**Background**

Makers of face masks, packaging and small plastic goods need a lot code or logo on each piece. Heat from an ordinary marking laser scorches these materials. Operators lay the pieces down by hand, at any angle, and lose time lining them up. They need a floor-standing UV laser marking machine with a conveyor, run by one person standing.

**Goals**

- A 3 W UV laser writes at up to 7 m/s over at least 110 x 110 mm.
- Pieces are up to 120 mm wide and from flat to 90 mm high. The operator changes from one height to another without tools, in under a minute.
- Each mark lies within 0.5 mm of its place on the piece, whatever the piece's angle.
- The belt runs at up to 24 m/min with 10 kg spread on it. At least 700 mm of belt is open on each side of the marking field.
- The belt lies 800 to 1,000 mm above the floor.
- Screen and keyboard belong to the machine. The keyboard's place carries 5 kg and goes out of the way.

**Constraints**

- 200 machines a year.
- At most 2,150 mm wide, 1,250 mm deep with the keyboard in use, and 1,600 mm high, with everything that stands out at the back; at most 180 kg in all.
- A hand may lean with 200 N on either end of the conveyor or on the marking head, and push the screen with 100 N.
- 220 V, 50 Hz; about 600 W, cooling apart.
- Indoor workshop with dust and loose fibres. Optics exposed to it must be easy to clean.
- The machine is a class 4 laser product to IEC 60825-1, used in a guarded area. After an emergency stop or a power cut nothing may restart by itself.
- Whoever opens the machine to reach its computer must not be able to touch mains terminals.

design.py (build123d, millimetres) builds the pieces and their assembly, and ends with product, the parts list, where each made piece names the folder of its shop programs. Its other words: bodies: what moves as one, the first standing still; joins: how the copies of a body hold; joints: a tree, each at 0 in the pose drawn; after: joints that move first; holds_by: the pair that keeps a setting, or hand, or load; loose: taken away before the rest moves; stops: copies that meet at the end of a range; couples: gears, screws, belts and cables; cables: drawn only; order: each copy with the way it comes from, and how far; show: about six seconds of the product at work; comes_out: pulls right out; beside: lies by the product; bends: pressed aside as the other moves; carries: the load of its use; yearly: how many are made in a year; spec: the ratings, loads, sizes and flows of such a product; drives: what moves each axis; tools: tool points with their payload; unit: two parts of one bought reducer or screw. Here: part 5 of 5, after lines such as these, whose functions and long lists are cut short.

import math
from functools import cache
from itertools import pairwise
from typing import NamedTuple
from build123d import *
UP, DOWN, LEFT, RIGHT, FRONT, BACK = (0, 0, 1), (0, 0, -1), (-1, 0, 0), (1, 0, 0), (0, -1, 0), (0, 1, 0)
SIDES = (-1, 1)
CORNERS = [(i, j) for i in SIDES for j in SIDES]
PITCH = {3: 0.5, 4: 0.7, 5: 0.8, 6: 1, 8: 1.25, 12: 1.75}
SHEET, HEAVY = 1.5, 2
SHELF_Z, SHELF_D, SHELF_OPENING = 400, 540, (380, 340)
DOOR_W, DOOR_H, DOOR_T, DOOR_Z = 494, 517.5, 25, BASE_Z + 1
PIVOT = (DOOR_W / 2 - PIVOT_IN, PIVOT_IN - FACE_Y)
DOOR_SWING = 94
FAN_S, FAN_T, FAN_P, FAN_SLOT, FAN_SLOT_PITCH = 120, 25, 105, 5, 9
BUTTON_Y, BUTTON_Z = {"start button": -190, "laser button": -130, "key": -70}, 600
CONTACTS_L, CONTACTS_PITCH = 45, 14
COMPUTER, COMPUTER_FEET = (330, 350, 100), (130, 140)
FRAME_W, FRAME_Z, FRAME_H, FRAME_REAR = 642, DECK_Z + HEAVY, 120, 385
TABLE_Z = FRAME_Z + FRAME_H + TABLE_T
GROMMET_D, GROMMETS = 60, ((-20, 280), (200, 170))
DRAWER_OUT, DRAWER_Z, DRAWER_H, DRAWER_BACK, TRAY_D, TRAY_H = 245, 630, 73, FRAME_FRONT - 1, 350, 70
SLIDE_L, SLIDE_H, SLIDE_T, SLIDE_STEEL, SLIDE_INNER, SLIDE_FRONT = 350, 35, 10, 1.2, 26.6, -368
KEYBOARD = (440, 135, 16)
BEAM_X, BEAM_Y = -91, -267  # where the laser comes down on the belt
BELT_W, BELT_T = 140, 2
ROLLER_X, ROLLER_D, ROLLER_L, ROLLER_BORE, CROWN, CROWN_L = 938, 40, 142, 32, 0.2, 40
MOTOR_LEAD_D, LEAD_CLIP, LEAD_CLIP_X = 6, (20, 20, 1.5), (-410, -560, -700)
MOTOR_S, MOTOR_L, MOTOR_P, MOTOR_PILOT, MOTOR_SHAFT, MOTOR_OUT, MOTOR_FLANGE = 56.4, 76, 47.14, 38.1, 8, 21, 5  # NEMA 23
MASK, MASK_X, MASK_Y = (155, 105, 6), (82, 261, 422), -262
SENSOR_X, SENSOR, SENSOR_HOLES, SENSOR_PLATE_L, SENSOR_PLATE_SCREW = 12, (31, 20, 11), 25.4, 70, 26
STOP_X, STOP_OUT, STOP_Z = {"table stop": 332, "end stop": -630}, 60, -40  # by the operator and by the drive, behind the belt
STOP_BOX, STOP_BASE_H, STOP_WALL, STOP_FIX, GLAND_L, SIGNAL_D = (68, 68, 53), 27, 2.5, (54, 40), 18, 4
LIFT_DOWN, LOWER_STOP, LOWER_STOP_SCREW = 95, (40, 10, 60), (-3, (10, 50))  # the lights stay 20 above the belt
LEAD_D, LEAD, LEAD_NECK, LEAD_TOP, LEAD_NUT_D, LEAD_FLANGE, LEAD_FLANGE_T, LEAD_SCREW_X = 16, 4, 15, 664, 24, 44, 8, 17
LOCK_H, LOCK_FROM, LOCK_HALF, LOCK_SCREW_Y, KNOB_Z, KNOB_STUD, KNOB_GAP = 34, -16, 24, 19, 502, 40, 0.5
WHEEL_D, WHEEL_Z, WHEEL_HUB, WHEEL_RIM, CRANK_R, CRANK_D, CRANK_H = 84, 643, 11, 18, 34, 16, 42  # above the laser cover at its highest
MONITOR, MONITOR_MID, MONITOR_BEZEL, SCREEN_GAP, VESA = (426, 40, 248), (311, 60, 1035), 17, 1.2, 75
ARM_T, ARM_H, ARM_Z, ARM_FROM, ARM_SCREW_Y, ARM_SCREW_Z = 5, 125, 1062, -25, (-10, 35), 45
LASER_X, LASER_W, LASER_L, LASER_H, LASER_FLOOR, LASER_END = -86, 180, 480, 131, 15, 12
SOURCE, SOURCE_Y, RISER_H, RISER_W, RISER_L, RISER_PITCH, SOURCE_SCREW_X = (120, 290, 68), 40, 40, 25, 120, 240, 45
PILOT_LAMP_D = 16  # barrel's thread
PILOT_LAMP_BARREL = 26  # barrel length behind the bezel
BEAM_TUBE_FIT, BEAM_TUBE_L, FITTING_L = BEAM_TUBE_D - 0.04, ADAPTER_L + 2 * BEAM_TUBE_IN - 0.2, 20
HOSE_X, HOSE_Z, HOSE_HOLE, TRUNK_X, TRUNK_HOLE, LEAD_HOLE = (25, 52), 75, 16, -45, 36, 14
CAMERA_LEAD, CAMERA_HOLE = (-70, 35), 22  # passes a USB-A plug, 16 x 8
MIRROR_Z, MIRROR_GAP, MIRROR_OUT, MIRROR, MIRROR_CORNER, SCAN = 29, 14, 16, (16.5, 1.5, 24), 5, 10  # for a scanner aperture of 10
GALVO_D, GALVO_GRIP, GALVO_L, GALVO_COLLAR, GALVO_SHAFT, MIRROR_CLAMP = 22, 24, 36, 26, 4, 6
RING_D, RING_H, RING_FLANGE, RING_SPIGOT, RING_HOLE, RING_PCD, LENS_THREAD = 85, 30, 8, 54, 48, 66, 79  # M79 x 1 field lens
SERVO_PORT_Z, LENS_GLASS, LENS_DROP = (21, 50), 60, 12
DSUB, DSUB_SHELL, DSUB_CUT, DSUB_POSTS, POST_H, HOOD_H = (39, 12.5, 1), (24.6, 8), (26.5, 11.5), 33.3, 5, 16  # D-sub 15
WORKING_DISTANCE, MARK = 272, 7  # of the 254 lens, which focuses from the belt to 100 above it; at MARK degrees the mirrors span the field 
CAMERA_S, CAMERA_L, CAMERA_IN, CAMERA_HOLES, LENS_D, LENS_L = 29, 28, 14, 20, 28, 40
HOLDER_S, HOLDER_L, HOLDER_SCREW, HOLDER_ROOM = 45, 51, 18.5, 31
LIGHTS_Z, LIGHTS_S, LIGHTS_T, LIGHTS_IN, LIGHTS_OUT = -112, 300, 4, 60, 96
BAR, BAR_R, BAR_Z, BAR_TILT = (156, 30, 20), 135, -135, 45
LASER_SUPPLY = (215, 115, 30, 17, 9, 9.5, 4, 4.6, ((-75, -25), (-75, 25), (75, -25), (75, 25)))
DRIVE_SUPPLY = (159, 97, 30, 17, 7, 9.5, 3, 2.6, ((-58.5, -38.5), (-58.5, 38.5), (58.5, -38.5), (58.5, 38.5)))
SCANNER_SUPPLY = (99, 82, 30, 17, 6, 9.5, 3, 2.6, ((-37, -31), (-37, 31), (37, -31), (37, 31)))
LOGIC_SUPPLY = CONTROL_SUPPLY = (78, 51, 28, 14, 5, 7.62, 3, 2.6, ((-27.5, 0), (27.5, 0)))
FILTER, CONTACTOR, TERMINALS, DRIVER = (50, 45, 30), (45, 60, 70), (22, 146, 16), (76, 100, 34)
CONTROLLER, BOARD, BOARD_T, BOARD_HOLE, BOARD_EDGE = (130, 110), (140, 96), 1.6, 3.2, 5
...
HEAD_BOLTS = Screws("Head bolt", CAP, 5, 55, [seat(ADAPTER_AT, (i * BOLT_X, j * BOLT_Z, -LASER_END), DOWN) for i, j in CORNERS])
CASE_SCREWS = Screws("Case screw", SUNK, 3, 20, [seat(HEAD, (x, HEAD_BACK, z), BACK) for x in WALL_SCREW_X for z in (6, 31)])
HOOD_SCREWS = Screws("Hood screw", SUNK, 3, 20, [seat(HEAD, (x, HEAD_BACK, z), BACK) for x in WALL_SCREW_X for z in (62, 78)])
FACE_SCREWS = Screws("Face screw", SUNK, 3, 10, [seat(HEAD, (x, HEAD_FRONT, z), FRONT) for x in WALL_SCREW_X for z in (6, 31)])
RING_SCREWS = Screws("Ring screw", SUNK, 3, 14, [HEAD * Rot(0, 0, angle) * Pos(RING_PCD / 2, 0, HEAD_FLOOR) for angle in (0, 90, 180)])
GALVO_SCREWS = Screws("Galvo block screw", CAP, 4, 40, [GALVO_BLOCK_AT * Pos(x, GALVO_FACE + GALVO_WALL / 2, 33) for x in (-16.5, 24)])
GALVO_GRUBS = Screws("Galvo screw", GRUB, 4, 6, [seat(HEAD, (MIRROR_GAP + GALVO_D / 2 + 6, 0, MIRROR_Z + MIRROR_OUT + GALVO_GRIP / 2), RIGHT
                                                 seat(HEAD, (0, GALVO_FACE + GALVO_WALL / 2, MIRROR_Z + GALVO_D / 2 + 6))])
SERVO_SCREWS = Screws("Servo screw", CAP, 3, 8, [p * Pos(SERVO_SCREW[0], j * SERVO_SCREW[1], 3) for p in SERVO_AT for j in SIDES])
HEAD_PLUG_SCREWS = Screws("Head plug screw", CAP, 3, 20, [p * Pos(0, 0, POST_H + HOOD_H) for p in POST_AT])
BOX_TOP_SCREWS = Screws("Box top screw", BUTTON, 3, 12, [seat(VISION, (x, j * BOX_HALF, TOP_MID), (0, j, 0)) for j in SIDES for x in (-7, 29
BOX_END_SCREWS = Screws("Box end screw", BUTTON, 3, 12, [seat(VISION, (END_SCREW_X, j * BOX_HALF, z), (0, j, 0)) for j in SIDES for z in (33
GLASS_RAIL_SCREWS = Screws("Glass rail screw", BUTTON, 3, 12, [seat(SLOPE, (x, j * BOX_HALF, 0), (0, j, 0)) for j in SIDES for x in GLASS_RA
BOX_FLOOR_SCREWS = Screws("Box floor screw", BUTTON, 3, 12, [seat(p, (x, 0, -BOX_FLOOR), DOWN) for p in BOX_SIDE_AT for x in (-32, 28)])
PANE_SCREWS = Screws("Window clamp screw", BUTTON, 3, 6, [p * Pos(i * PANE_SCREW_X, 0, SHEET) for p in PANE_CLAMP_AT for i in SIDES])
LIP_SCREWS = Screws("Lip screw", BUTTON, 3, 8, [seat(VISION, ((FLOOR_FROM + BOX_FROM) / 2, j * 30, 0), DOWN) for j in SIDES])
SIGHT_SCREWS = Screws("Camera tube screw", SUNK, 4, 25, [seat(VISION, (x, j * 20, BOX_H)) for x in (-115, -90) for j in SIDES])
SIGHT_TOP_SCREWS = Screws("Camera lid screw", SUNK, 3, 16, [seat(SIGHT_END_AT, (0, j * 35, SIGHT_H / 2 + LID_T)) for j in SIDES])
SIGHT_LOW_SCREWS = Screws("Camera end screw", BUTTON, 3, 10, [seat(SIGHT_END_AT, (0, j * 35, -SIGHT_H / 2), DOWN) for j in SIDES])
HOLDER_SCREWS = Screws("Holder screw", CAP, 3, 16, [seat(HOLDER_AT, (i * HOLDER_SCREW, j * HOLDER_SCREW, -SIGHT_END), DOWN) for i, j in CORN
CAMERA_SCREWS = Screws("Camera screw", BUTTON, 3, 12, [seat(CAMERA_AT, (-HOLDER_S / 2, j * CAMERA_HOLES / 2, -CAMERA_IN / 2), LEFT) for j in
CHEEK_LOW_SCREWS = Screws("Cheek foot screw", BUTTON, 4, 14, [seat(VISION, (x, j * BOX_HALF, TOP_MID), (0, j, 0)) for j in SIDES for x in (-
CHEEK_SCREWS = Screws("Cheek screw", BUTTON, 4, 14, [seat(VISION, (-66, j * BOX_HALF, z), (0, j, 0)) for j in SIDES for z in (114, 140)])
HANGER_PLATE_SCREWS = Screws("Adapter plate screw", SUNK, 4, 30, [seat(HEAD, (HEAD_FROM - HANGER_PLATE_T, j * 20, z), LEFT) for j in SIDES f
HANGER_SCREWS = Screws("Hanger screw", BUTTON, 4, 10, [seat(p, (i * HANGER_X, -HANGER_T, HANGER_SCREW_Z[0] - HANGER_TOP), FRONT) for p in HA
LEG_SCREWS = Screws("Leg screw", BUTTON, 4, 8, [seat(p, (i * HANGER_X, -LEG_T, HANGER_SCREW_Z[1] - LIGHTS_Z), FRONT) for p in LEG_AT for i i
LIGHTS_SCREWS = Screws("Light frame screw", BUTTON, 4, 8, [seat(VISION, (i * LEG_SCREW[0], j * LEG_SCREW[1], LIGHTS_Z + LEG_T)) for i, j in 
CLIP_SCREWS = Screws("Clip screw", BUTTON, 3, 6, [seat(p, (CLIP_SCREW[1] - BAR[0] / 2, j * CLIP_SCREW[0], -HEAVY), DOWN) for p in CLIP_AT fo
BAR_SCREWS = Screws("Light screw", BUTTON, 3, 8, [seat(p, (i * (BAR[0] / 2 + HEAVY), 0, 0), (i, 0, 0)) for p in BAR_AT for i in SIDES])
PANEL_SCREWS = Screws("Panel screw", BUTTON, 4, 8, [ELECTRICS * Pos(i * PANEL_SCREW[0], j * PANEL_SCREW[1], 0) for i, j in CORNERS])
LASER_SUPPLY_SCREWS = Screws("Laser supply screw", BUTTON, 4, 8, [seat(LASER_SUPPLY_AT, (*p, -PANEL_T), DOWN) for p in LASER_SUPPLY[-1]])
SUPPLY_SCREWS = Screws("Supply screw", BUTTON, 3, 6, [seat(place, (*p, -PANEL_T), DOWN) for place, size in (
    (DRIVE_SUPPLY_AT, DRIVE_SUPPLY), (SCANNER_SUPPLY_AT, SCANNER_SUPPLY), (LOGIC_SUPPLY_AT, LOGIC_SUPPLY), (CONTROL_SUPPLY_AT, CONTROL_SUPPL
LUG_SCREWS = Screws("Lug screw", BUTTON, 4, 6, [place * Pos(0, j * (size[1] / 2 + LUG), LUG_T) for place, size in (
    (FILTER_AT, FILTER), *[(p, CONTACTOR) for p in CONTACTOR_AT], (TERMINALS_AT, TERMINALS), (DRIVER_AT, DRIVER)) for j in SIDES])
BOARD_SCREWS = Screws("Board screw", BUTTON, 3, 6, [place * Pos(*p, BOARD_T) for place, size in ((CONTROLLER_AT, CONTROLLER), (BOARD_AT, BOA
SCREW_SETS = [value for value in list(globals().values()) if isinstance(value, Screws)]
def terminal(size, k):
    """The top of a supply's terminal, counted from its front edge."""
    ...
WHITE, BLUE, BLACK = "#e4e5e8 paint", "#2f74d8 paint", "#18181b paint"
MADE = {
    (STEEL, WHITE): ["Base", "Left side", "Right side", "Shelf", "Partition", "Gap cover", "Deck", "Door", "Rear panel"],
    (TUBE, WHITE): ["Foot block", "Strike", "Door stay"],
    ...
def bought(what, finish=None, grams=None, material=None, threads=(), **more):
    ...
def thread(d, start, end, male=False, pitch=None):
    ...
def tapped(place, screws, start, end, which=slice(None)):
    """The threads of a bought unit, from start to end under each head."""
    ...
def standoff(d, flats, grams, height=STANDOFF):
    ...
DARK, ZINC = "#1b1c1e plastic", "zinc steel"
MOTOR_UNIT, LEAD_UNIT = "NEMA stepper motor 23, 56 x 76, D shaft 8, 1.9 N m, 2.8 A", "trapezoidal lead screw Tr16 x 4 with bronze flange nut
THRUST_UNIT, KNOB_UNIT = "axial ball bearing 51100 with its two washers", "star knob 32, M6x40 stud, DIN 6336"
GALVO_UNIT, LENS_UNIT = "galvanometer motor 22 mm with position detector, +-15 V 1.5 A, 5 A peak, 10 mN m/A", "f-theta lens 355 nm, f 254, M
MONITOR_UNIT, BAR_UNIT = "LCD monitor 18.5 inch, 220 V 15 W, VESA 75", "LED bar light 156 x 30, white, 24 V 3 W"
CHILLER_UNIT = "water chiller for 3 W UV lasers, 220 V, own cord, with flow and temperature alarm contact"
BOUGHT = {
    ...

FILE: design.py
    "Lead screw": bought(LEAD_UNIT, "steel", 790, "steel C45"), "Lead nut": bought(LEAD_UNIT, "bronze", 145, "bronze"),
    "Handwheel": bought("disc handwheel 84 with revolving handle, bore 12", DARK, 190, "bakelite", [thread(5, (0, 6, WHEEL_HUB / 2), (0, 17, WHEEL_HUB / 2))]),
    "Lock knob": bought(KNOB_UNIT, DARK, 9, "pa6, glass-filled"), "Lock stud": bought(KNOB_UNIT, ZINC, 11, ZINC, [thread(6, (0, 0, 0), (0, 0, -KNOB_STUD), True)]),
    "Monitor": bought(MONITOR_UNIT, "#26282b plastic", 1500, "abs", tapped(MONITOR_AT, VESA_SCREWS, ARM_T, VESA_SCREWS.length + 2)),
    "Screen": bought(MONITOR_UNIT, "#0c0d0c plastic", 700, "glass"),
    "Laser source": bought("UV laser source 355 nm 3 W, water-cooled, 24 V 250 W", "aluminium", 4200, "aluminium",
                           tapped(SOURCE_AT, SOURCE_SCREWS, LASER_FLOOR + RISER_H, SOURCE_SCREWS.length + 2)),
    "Beam expander": bought("beam expander 355 nm, 10x", BLACK, 110, "aluminium"),
    "Red pointer": bought("red pointer laser 650 nm 5 V 5 mW in its beam combiner mount", BLACK, 55, "aluminium"),
    "Galvo": bought(GALVO_UNIT, BLACK, 85, "steel"), "Galvo rotor": bought(GALVO_UNIT, "steel", 3.5, "steel"),
    "Mirror": bought("scanning mirror 16.5 x 24 x 1.5 for a 10 mm beam, silica, coated for 355 nm", "chrome", 1.1, "glass"),
    "Servo board": bought("galvanometer servo driver board on its heat sink, +-15 V 1.5 A, 5 A peak, XY2-100", "green plastic", 50, "aluminium"),
    "Head socket": bought("D-sub panel socket, 15 pins, 5 A", "nickel", 9, "steel"), "Head socket post": standoff(HEAD_PLUG_SCREWS.d, 4.75, 0.9, POST_H),
    "Head plug": bought("D-sub cable plug, 15 pins, 5 A, hood with side entry", "grey plastic", 20, "abs"),
    "Lens barrel": bought(LENS_UNIT, "aluminium", 120, "aluminium", [thread(LENS_THREAD, (0, 0, 0), (0, 0, 18), True, 1)]),
    "Lens glass": bought(LENS_UNIT, "clear", 145, "glass"),
    "Combiner": bought("dichroic plate 92 x 75 x 2, passes 355 and 650 nm, mirrors 420 to 600 nm at 45 degrees", "clear", 30, "glass"),
    "Dust window": bought("fused silica window 78 x 82 x 2, coated for 355 nm", "clear", 28, "glass"),
    "Camera": bought("USB industrial camera 29 x 29, 12 megapixels, with 25 mm C-mount lens, 5 V 3 W", "#1d1f28 paint", 130, "aluminium",
                     tapped(CAMERA_AT, CAMERA_SCREWS, (HOLDER_S - CAMERA_S) / 2, CAMERA_SCREWS.length + 1)),
    "Bar light": bought(BAR_UNIT, BLACK, 150, "aluminium", tapped(BAR_AT[0], BAR_SCREWS, HEAVY, BAR_SCREWS.length + 2, slice(2))),
    "Diffuser": bought(BAR_UNIT, "white plastic", 8, "acrylic"),
    "Light controller": bought("LED light controller with dimmer, 24 V 1 A", "#4b4e57 paint", 520, "steel"),
    "Light adapter": bought("mains adapter 100-240 V AC, 24 V 1 A", DARK, 110, "abs"),
    "Chiller case": bought(CHILLER_UNIT, "#d6d5d6 paint", 16800, "steel"), "Chiller front": bought(CHILLER_UNIT, "#3d3c40 paint", 1000, "steel"),
    "Chiller panel": bought(CHILLER_UNIT, "#6f9fe0 plastic", 40, "abs"), "Chiller display": bought(CHILLER_UNIT, "#1a2242 plastic", 130, "abs"),
    "Chiller switch": bought(CHILLER_UNIT, "#b4b6ba plastic", 15, "abs"), "Chiller plug": bought("moulded mains plug with earth, 250 V 10 A, on the cord", DARK, 45, "pvc"),
}
COUNT = {screws.name: len(screws.seats) for screws in SCREW_SETS} | {name: count for count, names in {
    2: ["Inlet nut", "Table grommet", "Hose grommet", "Door bush", "Door nut", "Door pin", "Door bumper", "Push button", "Contactor", "Frame side", "Frame beam", "Fascia rib", "Cabinet rail",
        "Drawer rail", "Drawer lid", "Rail", "Head block", "Tail block", "Roller", "Tension screw", "Tension nut", "Side guide spacer", "Side guide washer", "Stop bracket", "Stop box", "Stop lid",
        "Stop button", "Stop contact", "Guide rail", "Guide block", "Gusset", "Riser", "Galvo", "Galvo rotor", "Mirror", "Servo board", "Head socket post", "Cheek", "Box dowel", "Box side",
        "Glass rail", "Window gasket", "Window clamp", "Hanger", "Hanger leg", "Chiller switch"],
    3: ["Socket nut", "Button contact", "Lead clip", "End plate", "Roller end", "Mask"],
    4: ["Foot block", "Foot", "Foot nut", "Fan nut", "Deck nut", "Rivet nut", "Plate standoff", "Frame cap", "Table cap", "Standoff nut", "Laser washer", "Upright", "Cross member", "Return rod",
        "Motor nut", "Top nut", "Stop bracket nut", "Bar light", "Diffuser", "Camera tube nut"],
    5: ["Earth stud", "Earth lug", "Earth nut"], 6: ["Tray nut", "Rear nut", "Slide nut"],
    8: ["Board standoff", "Corner bracket", "Rail nut", "Plate nut", "Dowel", "Light clip"], 16: ["Upright nut"]}.items() for name in names}


def every(*names):
    """All copies of the pieces; a name with a number is that copy alone."""
    return [copy for name in names for copy in ([name] if name[-1].isdigit() else [f"{name}-{k + 1}" for k in range(COUNT.get(name, 1))])]


def some(name, *numbers):
    return [f"{name}-{k}" for k in numbers]


def joined(kind, first, second):
    return [[a, b, kind] for a in every(first) for b in every(second)]


def paired(kind, firsts, seconds):
    return [[a, b, kind] for a, b in zip(firsts, seconds)]


def put(names, way=None, travel=0):
    names = [names] if isinstance(names, str) else names
    return {"put": names if names[0][0] == "@" else every(*names), **({"from": list(way), "travel": travel} if way else {})}


def lead_in(names, *moves):
    return {**put(names), "path": [list(move) for move in moves]}


def fasten(screws, which=None, then=None):
    """One step for each direction of the screws; then is their way out of a closed room."""
    ways = {}
    for k, place in enumerate(screws.seats, 1):
        if which is None or k in which:
            ways.setdefault(heading(place), []).append(f"{screws.name}-{k}")
    return [lead_in(names, Vector(way) * (screws.length + 1), then) if then else put(names, way, screws.length + 5) for way, names in ways.items()]


def group(name, *steps):
    return {"group": name, "steps": list(steps)}


def earth(name):
    """The stud on that piece, its lug and its nut."""
    k = list(EARTH_AT).index(name) + 1
    return [put(f"{piece}-{k}", heading(EARTH_AT[name]), 15) for piece in ("Earth stud", "Earth lug", "Earth nut")]


OUT_BACK = (0, 700, 0)
CABINET_ORDER = [
    put("Base"), put(some("Rear nut", 1, 2, 3), FRONT, 10), put(["Foot block", "Stay nut"], DOWN, 30), put("Left side", LEFT, 80), put(["Shelf", "Strike"], RIGHT, 700), *earth("Shelf"),
    put("Partition", UP, 250), put("Right side", RIGHT, 80), put("Gap cover", UP, 250), group("deck", put("Deck"), put(some("Rear nut", 4, 5, 6), UP, 10), put("Deck nut", DOWN, 10)), put("@deck", UP, 20),
    put("Partition grommet", FRONT, 120), lead_in("Door bumper", (0, -10, 0), (20, 0, 0), (0, -100, 0)), lead_in("Door bush-1", (0, 0, 10), (0, -100, 0)), lead_in("Door bush-2", (0, 0, -10), (0, -100, 0)),
    put(["Push button", "Key switch"], RIGHT, 20), lead_in("Button contact", (-100, 0, 0), OUT_BACK),
    lead_in("Plate standoff", (0, 0, 12), OUT_BACK), lead_in("Standoff nut", (0, 0, -30), OUT_BACK),
    group("electrics", put("Electrical plate"), put(["Laser supply", "Drive supply", "Scanner supply", "Logic supply", "Control supply"], UP, 10),
          *fasten(LASER_SUPPLY_SCREWS), *fasten(SUPPLY_SCREWS), put(["Mains filter", "Contactor", "Terminal block", "Stepper driver"], UP, 10), *fasten(LUG_SCREWS),
          put("Board standoff", UP, 10), put(["Marking controller", "Interlock board"], UP, 10), *fasten(BOARD_SCREWS)),
    lead_in("@electrics", (0, 0, 15), OUT_BACK), put("Panel screw", UP, 230),
    lead_in("Computer", (0, 0, 5), OUT_BACK), *fasten(COMPUTER_SCREWS),
    group("door", put("Door"), put("Door nut-1", UP, 10), put("Door nut-2", DOWN, 10), put("Door stay", UP, 10), *earth("Door"), put("Wire clip", BACK, 10), put("Window", BACK, 30),
          put(["Latch body", "Latch plug"], FRONT, 40), *fasten(LATCH_SCREWS)),
    lead_in("@door", (0, -85, 0), (-60, 0, 0), (0, -200, 0)), lead_in("Door pin-1", (0, 0, 20), (0, 800, 0)), lead_in("Door pin-2", (0, 0, -260), (0, 800, 0)),
    lead_in("Stay screw", (0, 0, 130), OUT_BACK),
    lead_in("Latch cam", (0, 20, 0), (100, 0, 0), OUT_BACK), *fasten(CAM_SCREWS, then=OUT_BACK),
    group("rear", put("Rear panel"), *earth("Rear panel"), put("Fan", FRONT, 10), *fasten(FAN_SCREWS), put("Fan nut", FRONT, 15), put("Mains inlet", BACK, 40), *fasten(INLET_SCREWS),
          put("Inlet nut", FRONT, 10), put(["Socket", "Chiller socket", "Interlock socket"], FRONT, 20), put("Socket nut", BACK, 15), put("Interlock plug", BACK, 15)),
    put("@rear", BACK, 100), *fasten(REAR_SCREWS),
    group("frame", put("Frame side-1"), put(["Frame back", "Frame beam"], RIGHT, 20), put("Frame side-2", RIGHT, 20), put(some("Frame cap", 1, 2), FRONT, 10),
          put(some("Frame cap", 3, 4), BACK, 10), put("Fascia rib", FRONT, 20), put("Fascia", FRONT, 80), put("Rivet nut", UP, 15),
          *earth("Frame back"), put(some("Slide nut", 1, 2, 3), RIGHT, 15), put(some("Slide nut", 4, 5, 6), LEFT, 15), put("Cabinet rail-1", RIGHT, 20), put("Cabinet rail-2", LEFT, 20), *fasten(SLIDE_SCREWS)),
    put("@frame", UP, 20), put("Deck screw", UP, 140), put(["Trunk grommet", "Cord grommet"], UP, 150),
    *[step for k in range(1, 5) for step in (group(f"foot {k}", put(f"Foot-{k}"), put(f"Foot nut-{k}", UP, 60)), put(f"@foot {k}", DOWN, 50))],
    group("drawer", put("Drawer tray"), put("Drawer lid", FRONT, 10), put("Drawer front", FRONT, 60), put(some("Tray nut", 1, 2, 3), RIGHT, 10), put(some("Tray nut", 4, 5, 6), LEFT, 10),
          put("Drawer pull", FRONT, 50), *fasten(PULL_SCREWS), put("Drawer rail-1", LEFT, 10), put("Drawer rail-2", RIGHT, 10), *fasten(TRAY_SCREWS), put(["Keyboard", "Mouse"], UP, 80)),
    put("@drawer", FRONT, 160), put("Table", UP, 20), put("Table cap", UP, 10), *fasten(TABLE_SCREWS), put("Table grommet", UP, 20),
]
COLUMN_ORDER = [
    group("column top", put("Column top"), put(["Inner ring-5", "Outer ring-5"], DOWN, 15), put("Lock block", DOWN, 10), *fasten(LOCK_SCREWS)),
    # The bare screw stands on the anvil, and a sleeve through the top plate presses the bearing on by its inner ring
    group("carriage", put("Carriage"), put(["Lead screw", "Lead nut"], DOWN, 300), *fasten(LEAD_NUT_SCREWS), put("@column top", UP, 200)),
    group("ledge", put("Carriage plate"), put("Gusset", LEFT, 10), *fasten(GUSSET_SCREWS), put("Ledge", UP, 10), *fasten(LEDGE_SCREWS)),
    group("column foot", put("Column foot"), put(["Thrust housing washer", "Thrust shaft washer"], UP, 15)),
    group("column", put("Column"), put("Guide rail", LEFT, 60), *fasten(GUIDE_SCREWS), put("Guide block", UP, 150), put("@carriage", LEFT, 80), *fasten(GUIDE_BLOCK_SCREWS),
          *fasten(COLUMN_SCREWS, [5, 6, 7, 8]), put("@column foot", DOWN, 30), *fasten(COLUMN_SCREWS, [1, 2, 3, 4]),
          put("Cover strip", LEFT, 60), *fasten(STRIP_SCREWS), put("Lower stop", BACK, 10), *fasten(LOWER_STOP_SCREWS),
          put("Handwheel", UP, 30), *fasten(WHEEL_GRUBS), put(["Lock knob", "Lock stud"], RIGHT, 50), put("Scale", FRONT, 10)),
    put("@column", UP, 20), *fasten(FOOT_SCREWS), put("@ledge", LEFT, 20), *fasten(EAR_SCREWS),
    group("arm", put("Monitor arm"), *earth("Monitor arm")), put("@arm", RIGHT, 20), *fasten(ARM_SCREWS), lead_in(["Monitor", "Screen"], (0, -10, 0), (400, 0, 0)), *fasten(VESA_SCREWS),
]


def roller_order(name, roller, ends, block, k):
    return group(name, put(roller), *[step for end, way, n in zip(ends, (FRONT, BACK), (0, 1)) for step in (
        put(end, way, 20), put([f"Inner ring-{k + n}", f"Outer ring-{k + n}"], way, 70), put(f"{block}-{n + 1}", way, 70))])

CONVEYOR_ORDER = [
    put("Work plate", UP, 20), *fasten(WORK_SCREWS), put(some("Corner bracket", 1, 2, 3, 4), UP, 20), *fasten(ANGLE_FOOT_SCREWS),
    roller_order("head roller", "Roller-1", ("Roller end-1", "Drive end-1"), "Head block", 1),
    roller_order("tail roller", "Roller-2", ("Roller end-2", "Roller end-3"), "Tail block", 3),
    *[group(f"post {k}", put(f"Upright-{k}"), put(some("Upright nut", 2 * k - 1, 2 * k), DOWN, 60), put(some("Upright nut", 2 * k + 7, 2 * k + 8), UP, 60),
            put(f"Corner bracket-{k + 4}", (-i, 0, 0), 20), *fasten(UPPER_ANGLE_SCREWS, [2 * k - 1, 2 * k])) for k, (i, j) in enumerate(CORNERS, 1)],
    *[group(f"tensioner {k}", put(f"Tension screw-{k}"), put(f"Tension nut-{k}", LEFT, 30)) for k in (1, 2)],
    group("conveyor", put("Rail-1"), put(["Cross member", "Return rod"], BACK, 20), put("Rail-2", BACK, 20),
          put(some("Stop bracket nut", 1, 2), RIGHT, 600), put(some("Stop bracket nut", 3, 4), LEFT, 300), put("Top nut", RIGHT, 900), *fasten(CROSS_SCREWS), *fasten(ROD_SCREWS),
          put(some("Rail nut", 1, 2, 3, 4), LEFT, 800), put(some("Rail nut", 5, 6, 7, 8), RIGHT, 1000),
          put(some("Plate nut", 1, 2, 3, 4), LEFT, 60), put(some("Plate nut", 5, 6, 7, 8), RIGHT, 60),
          put("@tensioner 1", RIGHT, 30), put("@tensioner 2", RIGHT, 30), put("Bed", UP, 10), *fasten(BED_SCREWS), put("@head roller", LEFT, 100), put("@tail roller", RIGHT, 100),
          {"put": every("Conveyor belt"), "in_place": "threaded"},
          put(some("End plate", 1, 2), FRONT, 20), put(["End plate-3", "Motor plate"], BACK, 40), put(some("Dowel", 1, 3, 5, 7), FRONT, 25), put(some("Dowel", 2, 4, 6, 8), BACK, 25),
          *fasten(PLATE_SCREWS), *fasten(BLOCK_SCREWS), lead_in(["Motor", "Motor shaft"], (0, -25, 0), (0, 0, -80)),
          lead_in("Motor screw", (0, -90, 0), (0, 0, -100)), put("Motor nut", BACK, 15), put("Key", heading(DRIVE_END_AT, RIGHT), 10), put(["Roller pulley", "Motor pulley"], BACK, 30),
          *fasten(BIG_GRUBS), *fasten(SMALL_GRUBS),
          {"put": every("Toothed belt"), "in_place": "wound"},  # it goes on with its pulleys, the motor slid inward
          put("Belt guard", BACK, 40), *fasten(GUARD_SCREWS), put("Lead clip", BACK, 10),
          *[put(f"@post {k}", DOWN, 20) for k in range(1, 5)], *fasten(RAIL_SCREWS)),
    put("@conveyor", UP, 80), put(some("Lower angle screw", 1, 2, 3, 4), LEFT, 200), put(some("Lower angle screw", 5, 6, 7, 8), RIGHT, 600),
    put("Side guide spacer", UP, 10), put("Side guide", UP, 10), put("Side guide washer", UP, 10), *fasten(FENCE_SCREWS),
    put("Sensor plate", UP, 10), *fasten(SENSOR_PLATE_SCREWS), put("Part sensor", UP, 10), *fasten(SENSOR_SCREWS),
    put("Stop bracket", BACK, 20), *fasten(BRACKET_SCREWS), put("Stop box", UP, 10), *fasten(STOP_SCREWS),
    *[step for k in (1, 2) for step in (group(f"stop {k}", put(f"Stop lid-{k}"), put(f"Stop button-{k}", UP, 20), put(f"Stop contact-{k}", DOWN, 30)), put(f"@stop {k}", UP, 40))],
]
LASER_ORDER = [
    *[group(f"galvo {k}", put([f"Galvo-{k}", f"Galvo rotor-{k}"]), put(f"Mirror-{k}", heading(p), 10)) for k, p in enumerate(GALVO_AT, 1)],
    group("galvos", put("Galvo block"), put("@galvo 1", UP, 60), put("@galvo 2", FRONT, 60), *fasten(GALVO_GRUBS)),
    group("laser front", put("Laser front"), put(["Head grommet", "Camera grommet"], FRONT, 20)),
    group("head", put("Scanner case"), put("Scanner fins", RIGHT, 10), put("Lens ring", DOWN, 10), *fasten(RING_SCREWS), put("@galvos", UP, 50), *fasten(GALVO_SCREWS),
          put("Servo board", UP, 50), *fasten(SERVO_SCREWS), put("Scanner back", BACK, 10), *fasten(CASE_SCREWS), put("Scanner face", FRONT, 10), *fasten(FACE_SCREWS),
          put("Scanner hood", UP, 60), *fasten(HOOD_SCREWS), put("Head socket", BACK, 20), put("Head socket post", BACK, 10), put("Beam tube", BACK, 15), put("Head adapter", BACK, 50),
          put("@laser front", BACK, 15), *fasten(HEAD_BOLTS),
          put("Red pointer", BACK, 10), *fasten(POINTER_SCREWS), put(["Lens barrel", "Lens glass"], DOWN, 30), put("Adapter plate", LEFT, 10), *fasten(HANGER_PLATE_SCREWS)),
    group("lights", put("Light frame"), put("Light clip", DOWN, 10), *fasten(CLIP_SCREWS), put(["Bar light", "Diffuser"], DOWN, 50), *fasten(BAR_SCREWS),
          put("Hanger leg", UP, 10), *fasten(LIGHTS_SCREWS)),
    group("camera", put("Camera end"), put("Camera holder", LEFT, 10), *fasten(HOLDER_SCREWS), put("Camera", LEFT, 60), *fasten(CAMERA_SCREWS)),
    group("camera unit", put("Box side-1"), put("Glass rail-1", BACK, 10), put("Box end", BACK, 10), put("Glass rail-2", BACK, 10), put("Box side-2", BACK, 10),
          *fasten(GLASS_RAIL_SCREWS), *fasten(BOX_END_SCREWS), put("Combiner", UP, 100), put("Box top", UP, 20), *fasten(BOX_TOP_SCREWS), put("Box dowel", UP, 15),
          put("Box floor", DOWN, 10), *fasten(BOX_FLOOR_SCREWS), *[put(name, DOWN, 10) for name in ("Window gasket-1", "Dust window", "Window gasket-2", "Window clamp")], *fasten(PANE_SCREWS),
          put("Camera tube", LEFT, 100), put("Camera lid", LEFT, 100),
          *fasten(SIGHT_SCREWS), lead_in("Camera tube nut", (0, 0, -12), (-150, 0, 0)), *fasten(LIP_SCREWS), put("@camera", LEFT, 30), *fasten(SIGHT_TOP_SCREWS), *fasten(SIGHT_LOW_SCREWS),
          put("Cheek-1", FRONT, 10), put("Cheek-2", BACK, 10), *fasten(CHEEK_LOW_SCREWS), put("Hanger-1", FRONT, 10), put("Hanger-2", BACK, 10), *fasten(HANGER_SCREWS),
          put("@lights", DOWN, 50), *fasten(LEG_SCREWS)),
    group("expander", put("Expander mount"), *fasten(EXPANDER_GRUBS, [1, 2, 3, 4]), put("Beam expander", BACK, 45), *fasten(EXPANDER_GRUBS, [5, 6])),
    group("laser cover", put("Laser cover"), put(["Emission lamp", "Lamp lens", "Lamp leads"], UP, 45), put("Lamp nut", DOWN, 45)),
    group("laser", put("Laser base"), put("@expander", UP, 10), put(["Laser back", "Riser"], UP, 10), put("Laser source", UP, 80),
          *fasten(SOURCE_SCREWS), put("@head", UP, 150), *fasten(LASER_END_SCREWS), put(["Laser grommet", "Hose grommet"], BACK, 20), put("@laser cover", UP, 140), *fasten(COVER_SCREWS),
          put("Head plug", BACK, 10), *fasten(HEAD_PLUG_SCREWS)),
    put("@laser", UP, 100), put("Laser washer", DOWN, 10), *fasten(LASER_SCREWS), lead_in("@camera unit", (0, 0, -100), (0, -400, 0)), *fasten(CHEEK_SCREWS),
    put(["Light controller", "Light adapter"], RIGHT, 400), put(["Chiller case", "Chiller front", "Chiller panel", "Chiller display", "Chiller switch"], LEFT, 300),
    put("Chiller plug", UP, 50), put("Mask", UP, 20),
]
LIFTED = every(
    "Carriage", "Lead nut", "Guide block", "Carriage plate", "Ledge", "Gusset", "Laser base", "Laser front", "Laser back", "Laser cover", "Riser", "Laser source", "Expander mount",
    "Beam expander", "Red pointer", "Head adapter", "Beam tube", "Scanner back", "Scanner case", "Scanner hood", "Scanner face", "Scanner fins", "Galvo block", "Galvo", "Servo board",
    "Lens ring", "Lens barrel", "Lens glass", "Adapter plate", "Cheek", "Box top", "Box side", "Box end", "Box floor", "Glass rail", "Combiner", "Dust window", "Camera tube",
    "Laser washer", "Laser grommet", "Hose grommet", "Head grommet", "Camera grommet", "Camera tube nut", "Camera lid", "Camera end", "Camera holder", "Camera", "Hanger", "Hanger leg", "Light frame", "Light clip", "Bar light", "Diffuser",
    "Emission lamp", "Lamp lens", "Lamp leads", "Lamp nut", "Head socket", "Head socket post", "Head plug", "Box dowel", "Window gasket", "Window clamp",
    *[screws.name for screws in (GUIDE_BLOCK_SCREWS, LEAD_NUT_SCREWS, EAR_SCREWS, GUSSET_SCREWS, LEDGE_SCREWS, *SCREW_SETS[SCREW_SETS.index(LASER_SCREWS):SCREW_SETS.index(PANEL_SCREWS)])])
FEEDS = [x - BEAM_X for x in MASK_X]  # each brings a mask under the lens


def feed(count):
    way = FEEDS[count - 1]
    return {"move": {"belt": round(math.degrees(way / (ROLLER_D / 2 + BELT_T / 2))), **{f"work {k}": way for k in (1, 2, 3)}}, "seconds": 0.8}


def cable(d, finish, *corners, radius=None):
    """A cable through corners (x, y, z) or (body, (x, y, z)), each rounded off."""
    bodies, line = zip(*[(c[0], Vector(c[1])) if isinstance(c[0], str) else ("frame", Vector(c)) for c in map(tuple, corners)])
    legs = [b - a for a, b in pairwise(line)]
    room = [leg.length * (0.9 if k in (0, len(legs) - 1) else 0.48) for k, leg in enumerate(legs)]
    ways = [leg.normalized() for leg in legs]
    points = [(bodies[0], line[0], ways[0])]
    for k in range(1, len(legs)):
        back = min(room[k - 1], room[k], max((radius or 6 * d) * math.tan(math.radians(ways[k - 1].get_angle(ways[k])) / 2), d))
        points += [(bodies[k], line[k] - ways[k - 1] * back, ways[k - 1]), (bodies[k], line[k] + ways[k] * back, ways[k])]
    points.append((bodies[-1], line[-1], ways[-1]))
    return {"d": d, "finish": finish, "through": [[body, [round(v, 2) for v in p], [round(v, 3) for v in way]] for body, p, way in points]}


def at_height(point, z):
    x, y, _ = point
    return x, y, z


def rising(terminal_top, z):
    return terminal_top, at_height(terminal_top, z)


def arch(d, finish, start, end, z):
    """From one upward terminal to another."""
    return cable(d, finish, *rising(start, z), *rising(end, z)[::-1])


def pair(*corners, apart, body="frame"):
    """A red and a black core side by side."""
    return [cable(1.5, colour, *[(body, Vector(p) + Vector(apart) * s) for p in corners]) for s, colour in zip(SIDES, ("red plastic", "black plastic"))]


def riding(*points):
    return [("carriage", p) for p in points]


def pole(place, size, poles, k):
    return spot(place, (*poles[k], size[2] - 1.5))


def in_clip(place, along, d):
    return spot(place, (along, 0, LEAD_CLIP[2] + d / 2))


def through_deck(name, first, last):
    """Straight through its bore in a grommet, from one height to the other."""
    (x, y), (dx, dy, _) = next((place, ways[name]) for place, ways in zip(GROMMETS, DECK_WAYS) if name in ways)
    return (x + dx, y + dy, first), (x + dx, y + dy, last)


def trunk(name, start, *inside):
    """From the electrics up through the table, in a slack loop into the back of the laser housing, and on inside it."""
    dx, dz, d = TRUNK_WAYS[name]
    low, high = through_deck(name, start[-1][2], TABLE_Z + 90)
    return cable(d, SHEATH, *start, low, high, (-45 + dx, 420 - dz, 1000),
                 *riding(*[spot(LASER, (TRUNK_X + dx + x, LASER_L / 2 + y, HOSE_Z + dz + up)) for x, y, up in ((62, 100 + dz, -120), (0, 90 + dz, 0))], *inside), radius=7 * d)


def in_laser(*points):
    return [spot(LASER, p) for p in points]


def to_head(name, lane=-68):
    """Along the side of the source, out through the housing's front and up into the scan head's plug."""
    (dx, dz, _), up = TRUNK_WAYS[name], HEAD_WAYS[name][1]
    (x, y, z), end = spot(HEAD_LEAD_AT, (0, up, 0)), spot(HEAD_PLUG_AT, (-DSUB[0] / 2 - 1, 0, 5.5 + up))
    return *in_laser((TRUNK_X + dx, 212, HOSE_Z + dz), (lane, 180, HOSE_Z + dz), (lane, -120, HOSE_Z + dz)), (x, y + 55, z), (x, end[1] + 33, z), (x, end[1], z), (x, end[1], end[2]), end


def in_head(d, *points):
    return cable(d, GREY, *riding(*[spot(HEAD, p) for p in points]), radius=3.5 * d)


def hose(k):
    (x, y, z), (px, py, pz) = spot(FITTING_AT[k], (0, 0, FITTING_L)), spot(CHILLER_PORT_AT[k], (0, 0, FITTING_L))
    return cable(HOSE_D, "#8f9cc0 plastic", *riding((x, y, z), (x, y + 150, z)), (-27 + 16 * k, 440, 1000), (-18 + 16 * k, 430, 700), (-18 + 16 * k, 430 + 14 * k, 6),
                 (px, 430 + 14 * k - 40 * k, 6), (px, py + 80, pz), (px, py, pz), radius=90)


def to_computer(d, port, *corners):
    """Down behind the shelf to a socket in the computer's back."""
    x, y, z = spot(COMPUTER_AT, (port, COMPUTER[1] / 2, 60))
    return cable(d, SHEATH, *corners, (x, SHELF_D / 2 + 18, corners[-1][2]), (x, SHELF_D / 2 + 18, z), (x, y, z))


def from_monitor(name, x, low):
    start = spot(MONITOR_AT, (x, -MONITOR[2] / 2, -10))
    return start, at_height(start, start[2] - 22), low, *through_deck(name, TABLE_Z + 50, 570)


def from_drawer(name, start):
    return ("drawer", start), ("drawer", (start[0], start[1] + 50, start[2])), ("drawer", spot(TRAY_AT, (start[0], TRAY_D / 2 - 10, 55))), (60 + 4 * DECK_WAYS[1][name][0], 40, 690), *through_deck(name, 690, 545)


def light_link(k, i, finish):
    """From one bar light over the frame's corner to the next."""
    a, b = BAR_AT[k], BAR_AT[(k + i) % 4]
    return cable(4, finish, *riding(spot(a, (i * 45, 0, 10)), spot(a, (i * 50, 0, 42)), spot(QUARTERS[k], (i * 135, -135, LIGHTS_Z + 22)), spot(b, (-i * 50, 0, 42)), spot(b, (-i * 45, 0, 10))), radius=30)


SHEATH, LIVE, NEUTRAL, EARTH, GREY = "black rubber", "brown plastic", "blue plastic", "#9bbf30 plastic", "grey plastic"
FILTER_POLE = [pole(FILTER_AT, FILTER, FILTER_POLES, k) for k in range(4)]  # live and neutral in, live and neutral out
# live, neutral, holding contact and coil: 0 to 3 going out, 4 to 7 coming in
MAIN_POLE, LASER_POLE = ([pole(place, CONTACTOR, CONTACTOR_POLES, k) for k in range(8)] for place in CONTACTOR_AT)
LIVE_WAY, NEUTRAL_WAY, EARTH_WAY = ([pole(TERMINALS_AT, TERMINALS, TERMINAL_POLES, k) for k in poles] for poles in (range(6), range(6, 12), range(12, 24)))
DRIVER_POLE = [pole(DRIVER_AT, DRIVER, DRIVER_POLES, k) for k in range(4)]  # supply, spare, motor, step and direction
PORT = [spot(CONTROLLER_AT, (*p, BOARD_T + PORT_H)) for p in CONTROLLER_PORTS]
PINS = {lead: [Vector(spot(BOARD_AT * Pos(*middle, BOARD_T) * Rot(0, 0, turn), ((k - (len(leads) - 1) / 2) * PLUG_PITCH[series], 0, 0))) for k, other in enumerate(leads) if other == lead]
        for series, middle, turn, leads in BOARD_PLUGS.values() for lead in leads if lead}
PLUG = {lead: tuple((pins[0] + pins[-1]) / 2) for lead, pins in PINS.items()}
TAB = [spot(INLET_AT, (x, -12, -32)) for x in (7, 0, -7)]  # live, earth, neutral
CONTACT = {name: [spot(p, (0, j * CONTACTS_PITCH, 2 - SHEET - CONTACTS_L)) for j in SIDES] for name, p in BUTTON_AT.items()}
LUG_END = {name: [spot(place, (LUG_L + x, 0, STUD_FLANGE + 2.5)) for x in (25, 0)] for name, place in EARTH_AT.items()}
SUPPLIES = ((LASER_SUPPLY_AT, LASER_SUPPLY), (DRIVE_SUPPLY_AT, DRIVE_SUPPLY), (SCANNER_SUPPLY_AT, SCANNER_SUPPLY), (LOGIC_SUPPLY_AT, LOGIC_SUPPLY), (CONTROL_SUPPLY_AT, CONTROL_SUPPLY))
LASER_TAP, DRIVE_TAP, SCANNER_TAP, LOGIC_TAP, CONTROL_TAP = ([spot(place, terminal(size, k)) for k in range(size[4])] for place, size in SUPPLIES)
SOURCE_PLUG = [spot(SOURCE_PLUG_AT, (-6, z, 6)) for z in (7, -7)]


def to_button(name):
    return [cable(2, GREY, *rising(pin, z), (x - 60, y, z), (x, y, z)) for pin, (x, y, z) in zip(PINS[name], CONTACT[name])]


def to_contactor(name, poles, z):
    """Two cores to the holding contact and two to the coil."""
    return [arch(1.5, colour, PINS[name][k], poles[n], z + 3 * k) for k, (n, colour) in enumerate(((6, GREY), (2, GREY), (7, "red plastic"), (3, "black plastic")))]


def to_stop(name, z, *corners):
    """Up through the table and in at the station's gland."""
    place = STOP_AT[list(STOP_X).index(name)]
    return cable(SIGNAL_D, SHEATH, *rising(PLUG[name], z), *through_deck(name, z, TABLE_Z + 55), *corners, *[spot(place, (x, 0, STOP_BASE_H / 2)) for x in (80, 20)])


# Supply rails, from 220 V through the no-volt release switch (16 A, shared with the chiller), the fused, switched inlet (10 A) and the filter:
#   220 V, always on: computer, monitor and the control supply.
#   24 V 1.1 A, control supply: interlock board (fused at 1 A), and from it the fan, both contactors' coils, the emission lamp and the part sensor.
#   220 V behind the main contactor (12 A): drive, scanner and logic supplies, light adapter and laser contactor. Its coil lies behind both stop buttons in series;
#     the start button pulls it in and its own contact holds it. So a stop or a power cut drops laser, mirrors and belt, and they stay off until start is pressed.
#   220 V behind the laser contactor (12 A): the laser supply. Its coil lies behind the main coil's feed, the key switch, the chiller's contact and the remote interlock;
#     the laser button pulls it in and its own contact holds it. The emission lamp and the marking controller's enable relay lie beside that coil.
#   24 V 14.6 A, laser supply: laser source (10 A), by the trunk.
#   24 V 6.5 A, drive supply: stepper driver (4.2 A peak) to the belt motor (2.8 A, four cores).
#   +-15 V 3 A, scanner supply: both servo boards (1.5 A each; their capacitors give the peaks), by the trunk and the head's plug, whence nine cores bring each its supply and XY2-100.
#     Each board drives its galvanometer's coil by a pair, and reads its position detector by a lead of five cores.
#   5 V 5 A, logic supply: marking controller (2 A), which commands laser, servo boards and stepper driver; the source feeds the red pointer.
#   24 V 1 A, light adapter: light controller and four bar lights (0.5 A).   5 V USB, computer: camera, keyboard, mouse.
#   Relays on the interlock board pass pedal and part sensor on to the marking controller. From the sensor it feeds a set way and stops; the camera then finds the part,
#     so the belt needs no encoder. No axis has a brake.
#   Earth: from the inlet to the body's stud, then from the terminal block to each supply and to the studs of rear panel, door, frame and monitor arm.
# A sheathed cable is drawn whole to one terminal or socket, without its plug; its cores go to the neighbouring terminals, those of mains cords to live, neutral and earth
CABLES = [
    *[cable(3, colour, TAB[k], (TAB[k][0], FILTER_POLE[n][1], TAB[k][2]), at_height(FILTER_POLE[n], TAB[k][2]), FILTER_POLE[n]) for colour, k, n in ((LIVE, 0, 0), (NEUTRAL, 2, 1))],
    cable(EARTH_D, EARTH, TAB[1], (TAB[1][0], 270, TAB[1][2]), (-30, 270, 440), *LUG_END["Shelf"]),
    cable(EARTH_D, EARTH, *rising(EARTH_WAY[11], 460), (45, 130, 460), (40, 250, 440), *LUG_END["Shelf"]),
    cable(EARTH_D, EARTH, *rising(EARTH_WAY[9], 470), (50, 130, 475), (45, 260, 470), (-20, 290, 485), *LUG_END["Rear panel"]),
    cable(EARTH_D, EARTH, *rising(EARTH_WAY[1], 500), (120, -190, 490), *[spot(DOOR_LEAD_AT, (0, 0, z)) for z in (-45, 24)], (200, -289, 310),
          *[("door", p) for p in (in_clip(WIRE_CLIP_AT, -95, EARTH_D), LUG_END["Door"][1])]),
    cable(EARTH_D, EARTH, *rising(EARTH_WAY[10], 545), *through_deck("frame earth", 545, 690), *LUG_END["Frame back"]),
    cable(EARTH_D, EARTH, *rising(EARTH_WAY[7], 555), *through_deck("arm earth", 555, TABLE_Z + 25), (76, 110, TABLE_Z + 6), *LUG_END["Monitor arm"]),
    *[arch(3, colour, start, end, z + 5 * n) for n, (colour, ways) in enumerate(((LIVE, LIVE_WAY), (NEUTRAL, NEUTRAL_WAY))) for start, end, z in (
        (FILTER_POLE[2 + n], MAIN_POLE[4 + n], 505), (MAIN_POLE[4 + n], CONTROL_TAP[n], 516), (MAIN_POLE[n], ways[5], 506), (ways[0], LASER_POLE[4 + n], 516), (LASER_POLE[n], LASER_TAP[n], 504))],
    *[arch(3, colour, way, taps[n], z + 4 * n) for k, (taps, z) in enumerate(((DRIVE_TAP, 462), (SCANNER_TAP, 490), (LOGIC_TAP, 526)), 1)
      for n, (colour, way) in enumerate(((LIVE, LIVE_WAY[k]), (NEUTRAL, NEUTRAL_WAY[k]), (EARTH, EARTH_WAY[2 * k])))],
    arch(3, EARTH, EARTH_WAY[0], LASER_TAP[2], 456), arch(3, EARTH, EARTH_WAY[3], CONTROL_TAP[2], 464),
    to_computer(6, -120, FILTER_POLE[2], at_height(FILTER_POLE[2], 500)),
    cable(6, SHEATH, *from_monitor("monitor mains", -92, (262, 110, 868)), at_height(FILTER_POLE[3], 570), FILTER_POLE[3]),
    to_computer(6, 20, *from_monitor("video", 71, (366, 110, 840))), to_computer(4, 40, *from_monitor("monitor USB", 196, (535, 110, 860))),
    to_computer(3, 60, *from_drawer("keyboard", spot(KEYBOARD_AT, (55, KEYBOARD[1] / 2, 8)))), to_computer(3, 70, *from_drawer("mouse", spot(MOUSE_AT, (0, 55, 4)))),
    to_computer(4, 0, PORT[5], at_height(PORT[5], 520)),

    arch(4, GREY, DRIVE_TAP[4], DRIVER_POLE[0], 480), arch(4, GREY, CONTROL_TAP[4], PLUG["supply"], 470), arch(4, GREY, LOGIC_TAP[4], PORT[0], 540),
    arch(4, GREY, PORT[4], DRIVER_POLE[3], 475), arch(3, GREY, PORT[3], PLUG["enable"], 485), arch(3, GREY, PORT[3], PLUG["start"], 492), arch(3, GREY, PORT[6], PLUG["part"], 498),
    *pair(PLUG["fan"], at_height(PLUG["fan"], 500), spot(FAN_AT, (-54, -40, 60)), spot(FAN_AT, (-54, -40, FAN_T)), apart=RIGHT),
    *[lead for name in BUTTON_Y for lead in to_button(name)], *to_contactor("main contactor", MAIN_POLE, 496), *to_contactor("laser contactor", LASER_POLE, 508),
    *[cable(3, GREY, PLUG[name], at_height(PLUG[name], spot(p)[2]), spot(p, (0, 0, -50)), spot(p, (0, 0, -7.5))) for name, p in SOCKET_AT.items()],
    cable(MOTOR_LEAD_D, SHEATH, *rising(DRIVER_POLE[2], 578), *through_deck("motor", 578, TABLE_Z + 40),
          (-250, 60, TABLE_Z + 3), (-300, -135, 830), *[in_clip(LEAD_CLIP_AT[k], x, MOTOR_LEAD_D) for k, x in ((0, 35), (-1, -35))],
          (-790, -158, 825), spot(MOTOR_AT, (70, 0, -55)), spot(MOTOR_AT, (MOTOR_S / 2, 0, -55))),
    to_stop("table stop", 560, (214, 20, 815)),
    to_stop("end stop", 585, (-243, 60, TABLE_Z + 2), (-294, -130, 830), *[Vector(in_clip(LEAD_CLIP_AT[0], x, MOTOR_LEAD_D)) + (0, 6.5, 0) for x in (35, -85)]),  # tied to the motor's lead
    cable(SIGNAL_D, SHEATH, *rising(PLUG["sensor"], 572), *through_deck("sensor", 572, TABLE_Z + 55), (-70, 120, TABLE_Z + 2), (-70, -100, TABLE_Z + 2),
          *[spot(SENSOR_AT, (0, y, SENSOR[2] / 2)) for y in (45, SENSOR[1] / 2)]),

    trunk("laser supply", rising(LASER_TAP[6], 566), SOURCE_PLUG[1]), trunk("laser control", rising(PORT[1], 559), SOURCE_PLUG[0]),
    trunk("scanner supply", rising(SCANNER_TAP[4], 552), *to_head("scanner supply")), trunk("scanner control", rising(PORT[2], 546), *to_head("scanner control")),
    trunk("camera", [spot(COMPUTER_AT, (-29, COMPUTER[1] / 2, 60))],
          *in_laser((TRUNK_X - 9, 212, HOSE_Z - 8), (CAMERA_LEAD[0], 180, HOSE_Z - 8), *[(CAMERA_LEAD[0], y, CAMERA_LEAD[1]) for y in (-120, -275)]),
          spot(CAMERA_AT, (60, 0, 14)), spot(CAMERA_AT, (CAMERA_S / 2, 0, 14))),
    trunk("lamp", rising(PLUG["lamp"], 540), *in_laser((TRUNK_X + 13, 208, HOSE_Z), (0, 204, 40), (78, 204, 40), (78, -130, 40)),
          *[spot(LAMP_AT, (PILOT_LAMP_D / 5, 0, -PILOT_LAMP_BARREL - z)) for z in (55, 15)]),
    in_head(4, (-11, 46, 72), (-11, 32, 70), (-33, 16, 58)), in_head(4, (-1, 46, 72), (-1, 32, 72), (-27, 12, 72), (-26, -14, 66), (-33, -24, 58)),
    in_head(2.5, (-35.5, -2, 63), (-35.5, -2, 72.5), (1.5, -3, 72.5)), in_head(2.5, (-33, -42, MIRROR_Z), (-GALVO_COLLAR / 2, -46, MIRROR_Z)),  # the position detectors
    *pair(spot(SERVO_AT[1], (-2.5, 9, SERVO_PORT_Z[1] + 5)), *[spot(HEAD, p) for p in ((-35, 16, 76), (-15, 0, 76), (MIRROR_GAP - GALVO_COLLAR / 2, 0, 76))], apart=BACK, body="carriage"),
    *pair(spot(SERVO_AT[0], (0, -9, SERVO_PORT_Z[1])), *[spot(HEAD, p) for p in ((-20, -46, 58), (0, -46, 58), (0, -46, MIRROR_Z + GALVO_COLLAR / 2))], apart=BACK, body="carriage"),
    *pair(*in_laser((AXIS_X - 45, SOURCE_Y - SOURCE[1] / 2, AXIS_Z + 12), (AXIS_X - 45, -170, AXIS_Z + 14), (AXIS_X - 45, -212, AXIS_Z + 4)), spot(POINTER_AT, (29, 0, 16)), apart=UP, body="carriage"),
    hose(0), hose(1),
    cable(5, SHEATH, spot(SOCKET_AT["chiller"], (0, 0, 11.5)), spot(SOCKET_AT["chiller"], (0, 0, 90)), (0, 410, 3), (-560, 300, 3), (-620, 0, 380), *[spot(CHILLER_AT, (x, y, CHILLER[2] + z)) for x, y, z in ((150, -30, 12), (80, 10, 6), (-20, 110, 3), (-50, 125, 0))], radius=80),
    cable(6, SHEATH, *[spot(CHILLER_AT, (x, y, CHILLER[2] + z)) for x, y, z in ((-25, 135, 0), (5, 105, 8), (90, 15, 14), (165, 50, 16), (190, 90, -60), (170, 260, -420))],
          spot(CHILLER_PLUG_AT, (0, -12, -90)), spot(CHILLER_PLUG_AT), radius=60),  # the chiller's own cord

    cable(5, SHEATH, *rising(LIVE_WAY[4], 580), *through_deck("adapter", 580, TABLE_Z + 25), (240, 80, TABLE_Z + 40), (260, -140, TABLE_Z + 30), (262, -185, TABLE_Z + 3),
          spot(BRICK_AT, (BRICK[0] / 2 + 50, 0, 6)), spot(BRICK_AT, (BRICK[0] / 2, 0, 12))),
    cable(3, SHEATH, spot(BRICK_AT, (-BRICK[0] / 2, 0, 10)), spot(BRICK_AT, (-BRICK[0] / 2 - 22, 0, 6)), (45, -250, TABLE_Z + 2), (130, -180, TABLE_Z + 2), spot(DIMMER_AT, (-70, -DIMMER[1] / 2, 10))),
    cable(4, SHEATH, spot(DIMMER_AT, (-85, -30, DIMMER[2])), spot(DIMMER_AT, (-85, -40, 110)),  # the light lead hangs behind the conveyor, out of the work's way
          *riding((45, -110, 1012), (8, -95, 1000), spot(BAR_AT[2], (-66, -BAR[1] / 2, 0))), radius=40),
    light_link(0, 1, "white plastic"), light_link(0, -1, SHEATH), light_link(1, 1, "white plastic"),
]

product = {
    "name": "UV laser marker with camera and belt conveyor",
    "yearly": 200,
    "pieces": {name: {"folder": name.lower().replace(" ", "_"), "material": material, "finish": finish} for (material, finish), names in MADE.items() for name in names}
    | BOUGHT | {screws.name: bought(f"{screws.kind} M{screws.d}x{screws.length}", "stainless steel") for screws in SCREW_SETS},
    "bodies": {
        "frame": ["Base-1"],
        "door": every("Door", "Door stay", "Window", "Door nut", "Door pin", "Latch body", "Latch screw", "Earth stud-3", "Earth lug-3", "Earth nut-3", "Wire clip"),
        "latch": every("Latch plug", "Latch cam", "Cam screw"),
        "drawer": every("Drawer tray", "Drawer front", "Drawer lid", "Drawer rail", "Tray nut", "Tray screw", "Drawer pull", "Pull screw", "Keyboard", "Mouse"),
        "head roller": every("Roller-1", "Roller end-1", "Drive end", "Key", "Roller pulley", "Roller pulley screw", "Inner ring-1", "Inner ring-2"),
        "tail roller": every("Roller-2", "Roller end-2", "Roller end-3", "Inner ring-3", "Inner ring-4"),
        "rotor": every("Motor shaft", "Motor pulley", "Motor pulley screw"),
        "handwheel": every("Lead screw", "Handwheel", "Handwheel screw", "Inner ring-5", "Thrust shaft washer"),
        "lock": every("Lock knob", "Lock stud"),
        "carriage": LIFTED,
        "mirror x": ["Galvo rotor-1", "Mirror-1"],
        "mirror y": ["Galvo rotor-2", "Mirror-2"],
        **{f"work {k}": [mask] for k, mask in enumerate(every("Mask"), 1)},
    },
    "joins": [
        *[join for side in ("Left side", "Right side") for other in ("Base", "Shelf", "Partition", "Deck") for join in joined("weld", other, side)],
        *joined("weld", "Strike", "Left side"), *joined("weld", "Foot block", "Base"), *joined("weld", "Partition", "Shelf"), *joined("weld", "Partition", "Deck"), *joined("weld", "Gap cover", "Shelf"), *joined("weld", "Door stay", "Door"),
        *joined("weld", "Fascia rib", "Fascia"), *joined("weld", "Fascia rib", "Frame beam-1"),
        *joined("weld", "Frame back", "Frame side"), *joined("weld", "Frame beam", "Frame side"), *paired("weld", every("Frame cap"), 2 * every("Frame side")),
        *paired("weld", 2 * every("Fascia"), every("Frame cap")), *joined("weld", "Drawer lid", "Drawer tray"), *joined("weld", "Drawer lid", "Drawer front"),
        *joined("glue", "Window", "Door"), *joined("glue", "Scanner fins", "Scanner case"), *joined("glue", "Scale", "Column"),
        *joined("glue", "Combiner", "Glass rail"), *paired("glue", every("Mirror"), every("Galvo rotor")), *joined("glue", "Lead clip", "Rail-2"),
        *joined("glue", "Wire clip", "Door"), *joined("glue", "Door bumper", "Strike"),
        *paired("glue", every("Diffuser"), every("Bar light")), *joined("glue", "Lamp lens", "Emission lamp"),
        *joined("glue", "Lens glass", "Lens barrel"),  # held inside their units as sold, the lens by a threaded ring
        *paired("weld", every("Earth stud"), every(*EARTH_AT)), *paired("press", every("Rear nut"), every(*3 * ["Base"], *3 * ["Deck"])),
        *joined("press", "Deck nut", "Deck"), *joined("press", "Stay nut", "Base"), *joined("press", "Box dowel", "Box top"),
        *joined("weld", "Door nut", "Door"), *joined("press", "Tray nut", "Drawer tray"), *paired("press", every("Door bush"), every("Base", "Deck")),
        *[join for grommet, wall in (("Table grommet", "Table"), ("Trunk grommet", "Deck"), ("Cord grommet", "Deck"), ("Laser grommet", "Laser back"), ("Hose grommet", "Laser back"),
                                     ("Partition grommet", "Partition"), ("Head grommet", "Laser front"), ("Camera grommet", "Laser front")) for join in joined("snap", grommet, wall)],
        *paired("press", every("Drive end", "Roller end"), some("Roller", 1, 1, 2, 2)), *paired("press", every("Dowel"), 2 * every("Head block", "Tail block")),
        *paired("press", some("Inner ring", 1, 2, 3, 4, 5), every("Roller end-1", "Drive end", "Roller end-2", "Roller end-3", "Lead screw")),
        *paired("crimp", every("Rivet nut"), some("Frame side", 1, 1, 2, 2)), *paired("crimp", every("Slide nut"), some("Frame side", 1, 1, 1, 2, 2, 2)),
        *joined("rests", "Keyboard", "Drawer tray"), *joined("rests", "Mouse", "Drawer tray"), *joined("rests", "Light controller", "Table"), *joined("rests", "Light adapter", "Table"),
    ],
    "joints": [
        {"name": "belt", "type": "hinge", "on": "frame", "moves": "head roller", "at": spot(ROLLER_AT[0]), "axis": FRONT},
        {"name": "tail roller", "type": "hinge", "on": "frame", "moves": "tail roller", "at": spot(ROLLER_AT[1]), "axis": FRONT},
        {"name": "rotor", "type": "hinge", "on": "frame", "moves": "rotor", "at": spot(MOTOR_AT), "axis": FRONT},
        *[{"name": f"work {k}", "type": "slide", "on": "frame", "moves": f"work {k}", "at": (x, MASK_Y, BELT_Z), "axis": LEFT, "range": [0, 4 * FEEDS[0]], "loose": True}
          for k, x in enumerate(MASK_X, 1)],
        # The column strokes 385 with conveyor and lower stop taken off
        {"name": "lift", "type": "slide", "on": "frame", "moves": "carriage", "at": spot(CARRIAGE_AT), "axis": UP, "range": [-LIFT_DOWN, LIFT_UP], "holds_by": ["Lead nut-1", "Lead screw-1"]},
        {"name": "handwheel", "type": "hinge", "on": "frame", "moves": "handwheel", "at": spot(WHEEL_AT), "axis": DOWN},
        {"name": "lock", "type": "screw", "on": "frame", "moves": "lock", "at": spot(KNOB_AT), "axis": LEFT, "pitch": PITCH[6], "range": [-360 * 17, 360 * KNOB_GAP / PITCH[6]], "comes_out": True},
        # The galvanometers' own range; the marking controller keeps to MARK, and beyond it the box floor stops the beam
        {"name": "mirror x", "type": "hinge", "on": "carriage", "moves": "mirror x", "at": spot(GALVO_AT[0]), "axis": UP, "range": [-SCAN, SCAN]},
        {"name": "mirror y", "type": "hinge", "on": "carriage", "moves": "mirror y", "at": spot(GALVO_AT[1]), "axis": BACK, "range": [-SCAN, SCAN]},
        {"name": "drawer", "type": "slide", "on": "frame", "moves": "drawer", "at": (0, SLIDE_FRONT, FRAME_Z + FRAME_H / 2), "axis": FRONT, "range": [-DRAWER_OUT, 0],
         "holds_by": ["Drawer rail-1", "Cabinet rail-1"]},
        {"name": "door", "type": "hinge", "on": "frame", "moves": "door", "at": (*PIVOT, DOOR_Z), "axis": UP, "range": [0, DOOR_SWING], "after": {"latch": 90}},
        {"name": "latch", "type": "hinge", "on": "door", "moves": "latch", "at": spot(LATCH_AT), "axis": FRONT, "range": [0, 90], "holds_by": ["Latch plug-1", "Latch body-1"]},
    ],
    "stops": [
        {"joint": "lift", "at": LIFT_UP, "between": ["Carriage-1", "Lock block-1"]}, {"joint": "lift", "at": -LIFT_DOWN, "between": ["Carriage-1", "Lower stop-1"]},
        {"joint": "door", "at": 0, "between": ["Door-1", "Door bumper-1"]}, {"joint": "door", "at": DOOR_SWING, "between": ["Door stay-1", "Stay screw-1"]},
        {"joint": "lock", "at": 360 * KNOB_GAP / PITCH[6], "between": ["Lock stud-1", "Lead screw-1"]},
    ],
    "bends": [[bumper, "Door-1"] for bumper in every("Door bumper")],
    "couples": [
        {"follows": "rotor", "drive": "belt", "between": ["Motor pulley-1", "Roller pulley-1"], "belt": "Toothed belt-1"},
        {"follows": "tail roller", "drive": "belt", "between": ["Roller-2", "Roller-1"], "belt": "Conveyor belt-1"},
        {"follows": "handwheel", "drive": "lift", "ratio": 360 / LEAD, "between": ["Lead screw-1", "Lead nut-1"], "unit": True},
    ],
    "drives": [
        {"joint": "belt", "by": ["Motor-1", "Motor shaft-1"], "rated": 1.4, "peak": 2.8, "speed": 1090},
        {"joint": "mirror x", "by": ["Galvo-1", "Galvo rotor-1"], "rated": 0.015, "peak": 0.05, "speed": 1230},
        {"joint": "mirror y", "by": ["Galvo-2", "Galvo rotor-2"], "rated": 0.015, "peak": 0.05, "speed": 1230},
    ],
    "tools": [{"on": "Conveyor belt-1", "at": (BEAM_X, BEAM_Y, BELT_Z), "payload_kg": 10}],
    "cables": CABLES,
    "order": CABINET_ORDER + COLUMN_ORDER + CONVEYOR_ORDER + LASER_ORDER,
    "show": [
        {"move": {"lift": 20, "drawer": -DRAWER_OUT}, "seconds": 1.1}, {"move": {"lift": FOCUS}, "seconds": 1.1},
        feed(1),
        {"move": {"mirror x": MARK, "mirror y": -MARK}, "light": True, "seconds": 0.4}, {"move": {"mirror x": -MARK, "mirror y": MARK}, "seconds": 0.4},
        feed(2),
        {"move": {"mirror x": MARK, "mirror y": -MARK}, "seconds": 0.4}, {"move": {"mirror x": 0, "mirror y": 0}, "seconds": 0.3},
        feed(3),
    ],
    "carries": [{"on": ["Bed-1"], "newtons": 100}, {"on": ["Drawer tray-1"], "newtons": 50}],
    "beside": every("Chiller case", "Chiller front", "Chiller panel", "Chiller display", "Chiller switch"),
    "spec": {
        "grams": 143000,
        "volts": 220, "watts": 600,
        "mates": [["Monitor arm-1", "VESA 75"]],
        "loads": [{"on": "Monitor-1", "newtons": 100, "way": BACK}, {"on": "Camera tube-1", "newtons": 200, "way": DOWN}, {"on": "Tail block-1", "newtons": 200, "way": DOWN}],  # a hand that leans on them
    },
}
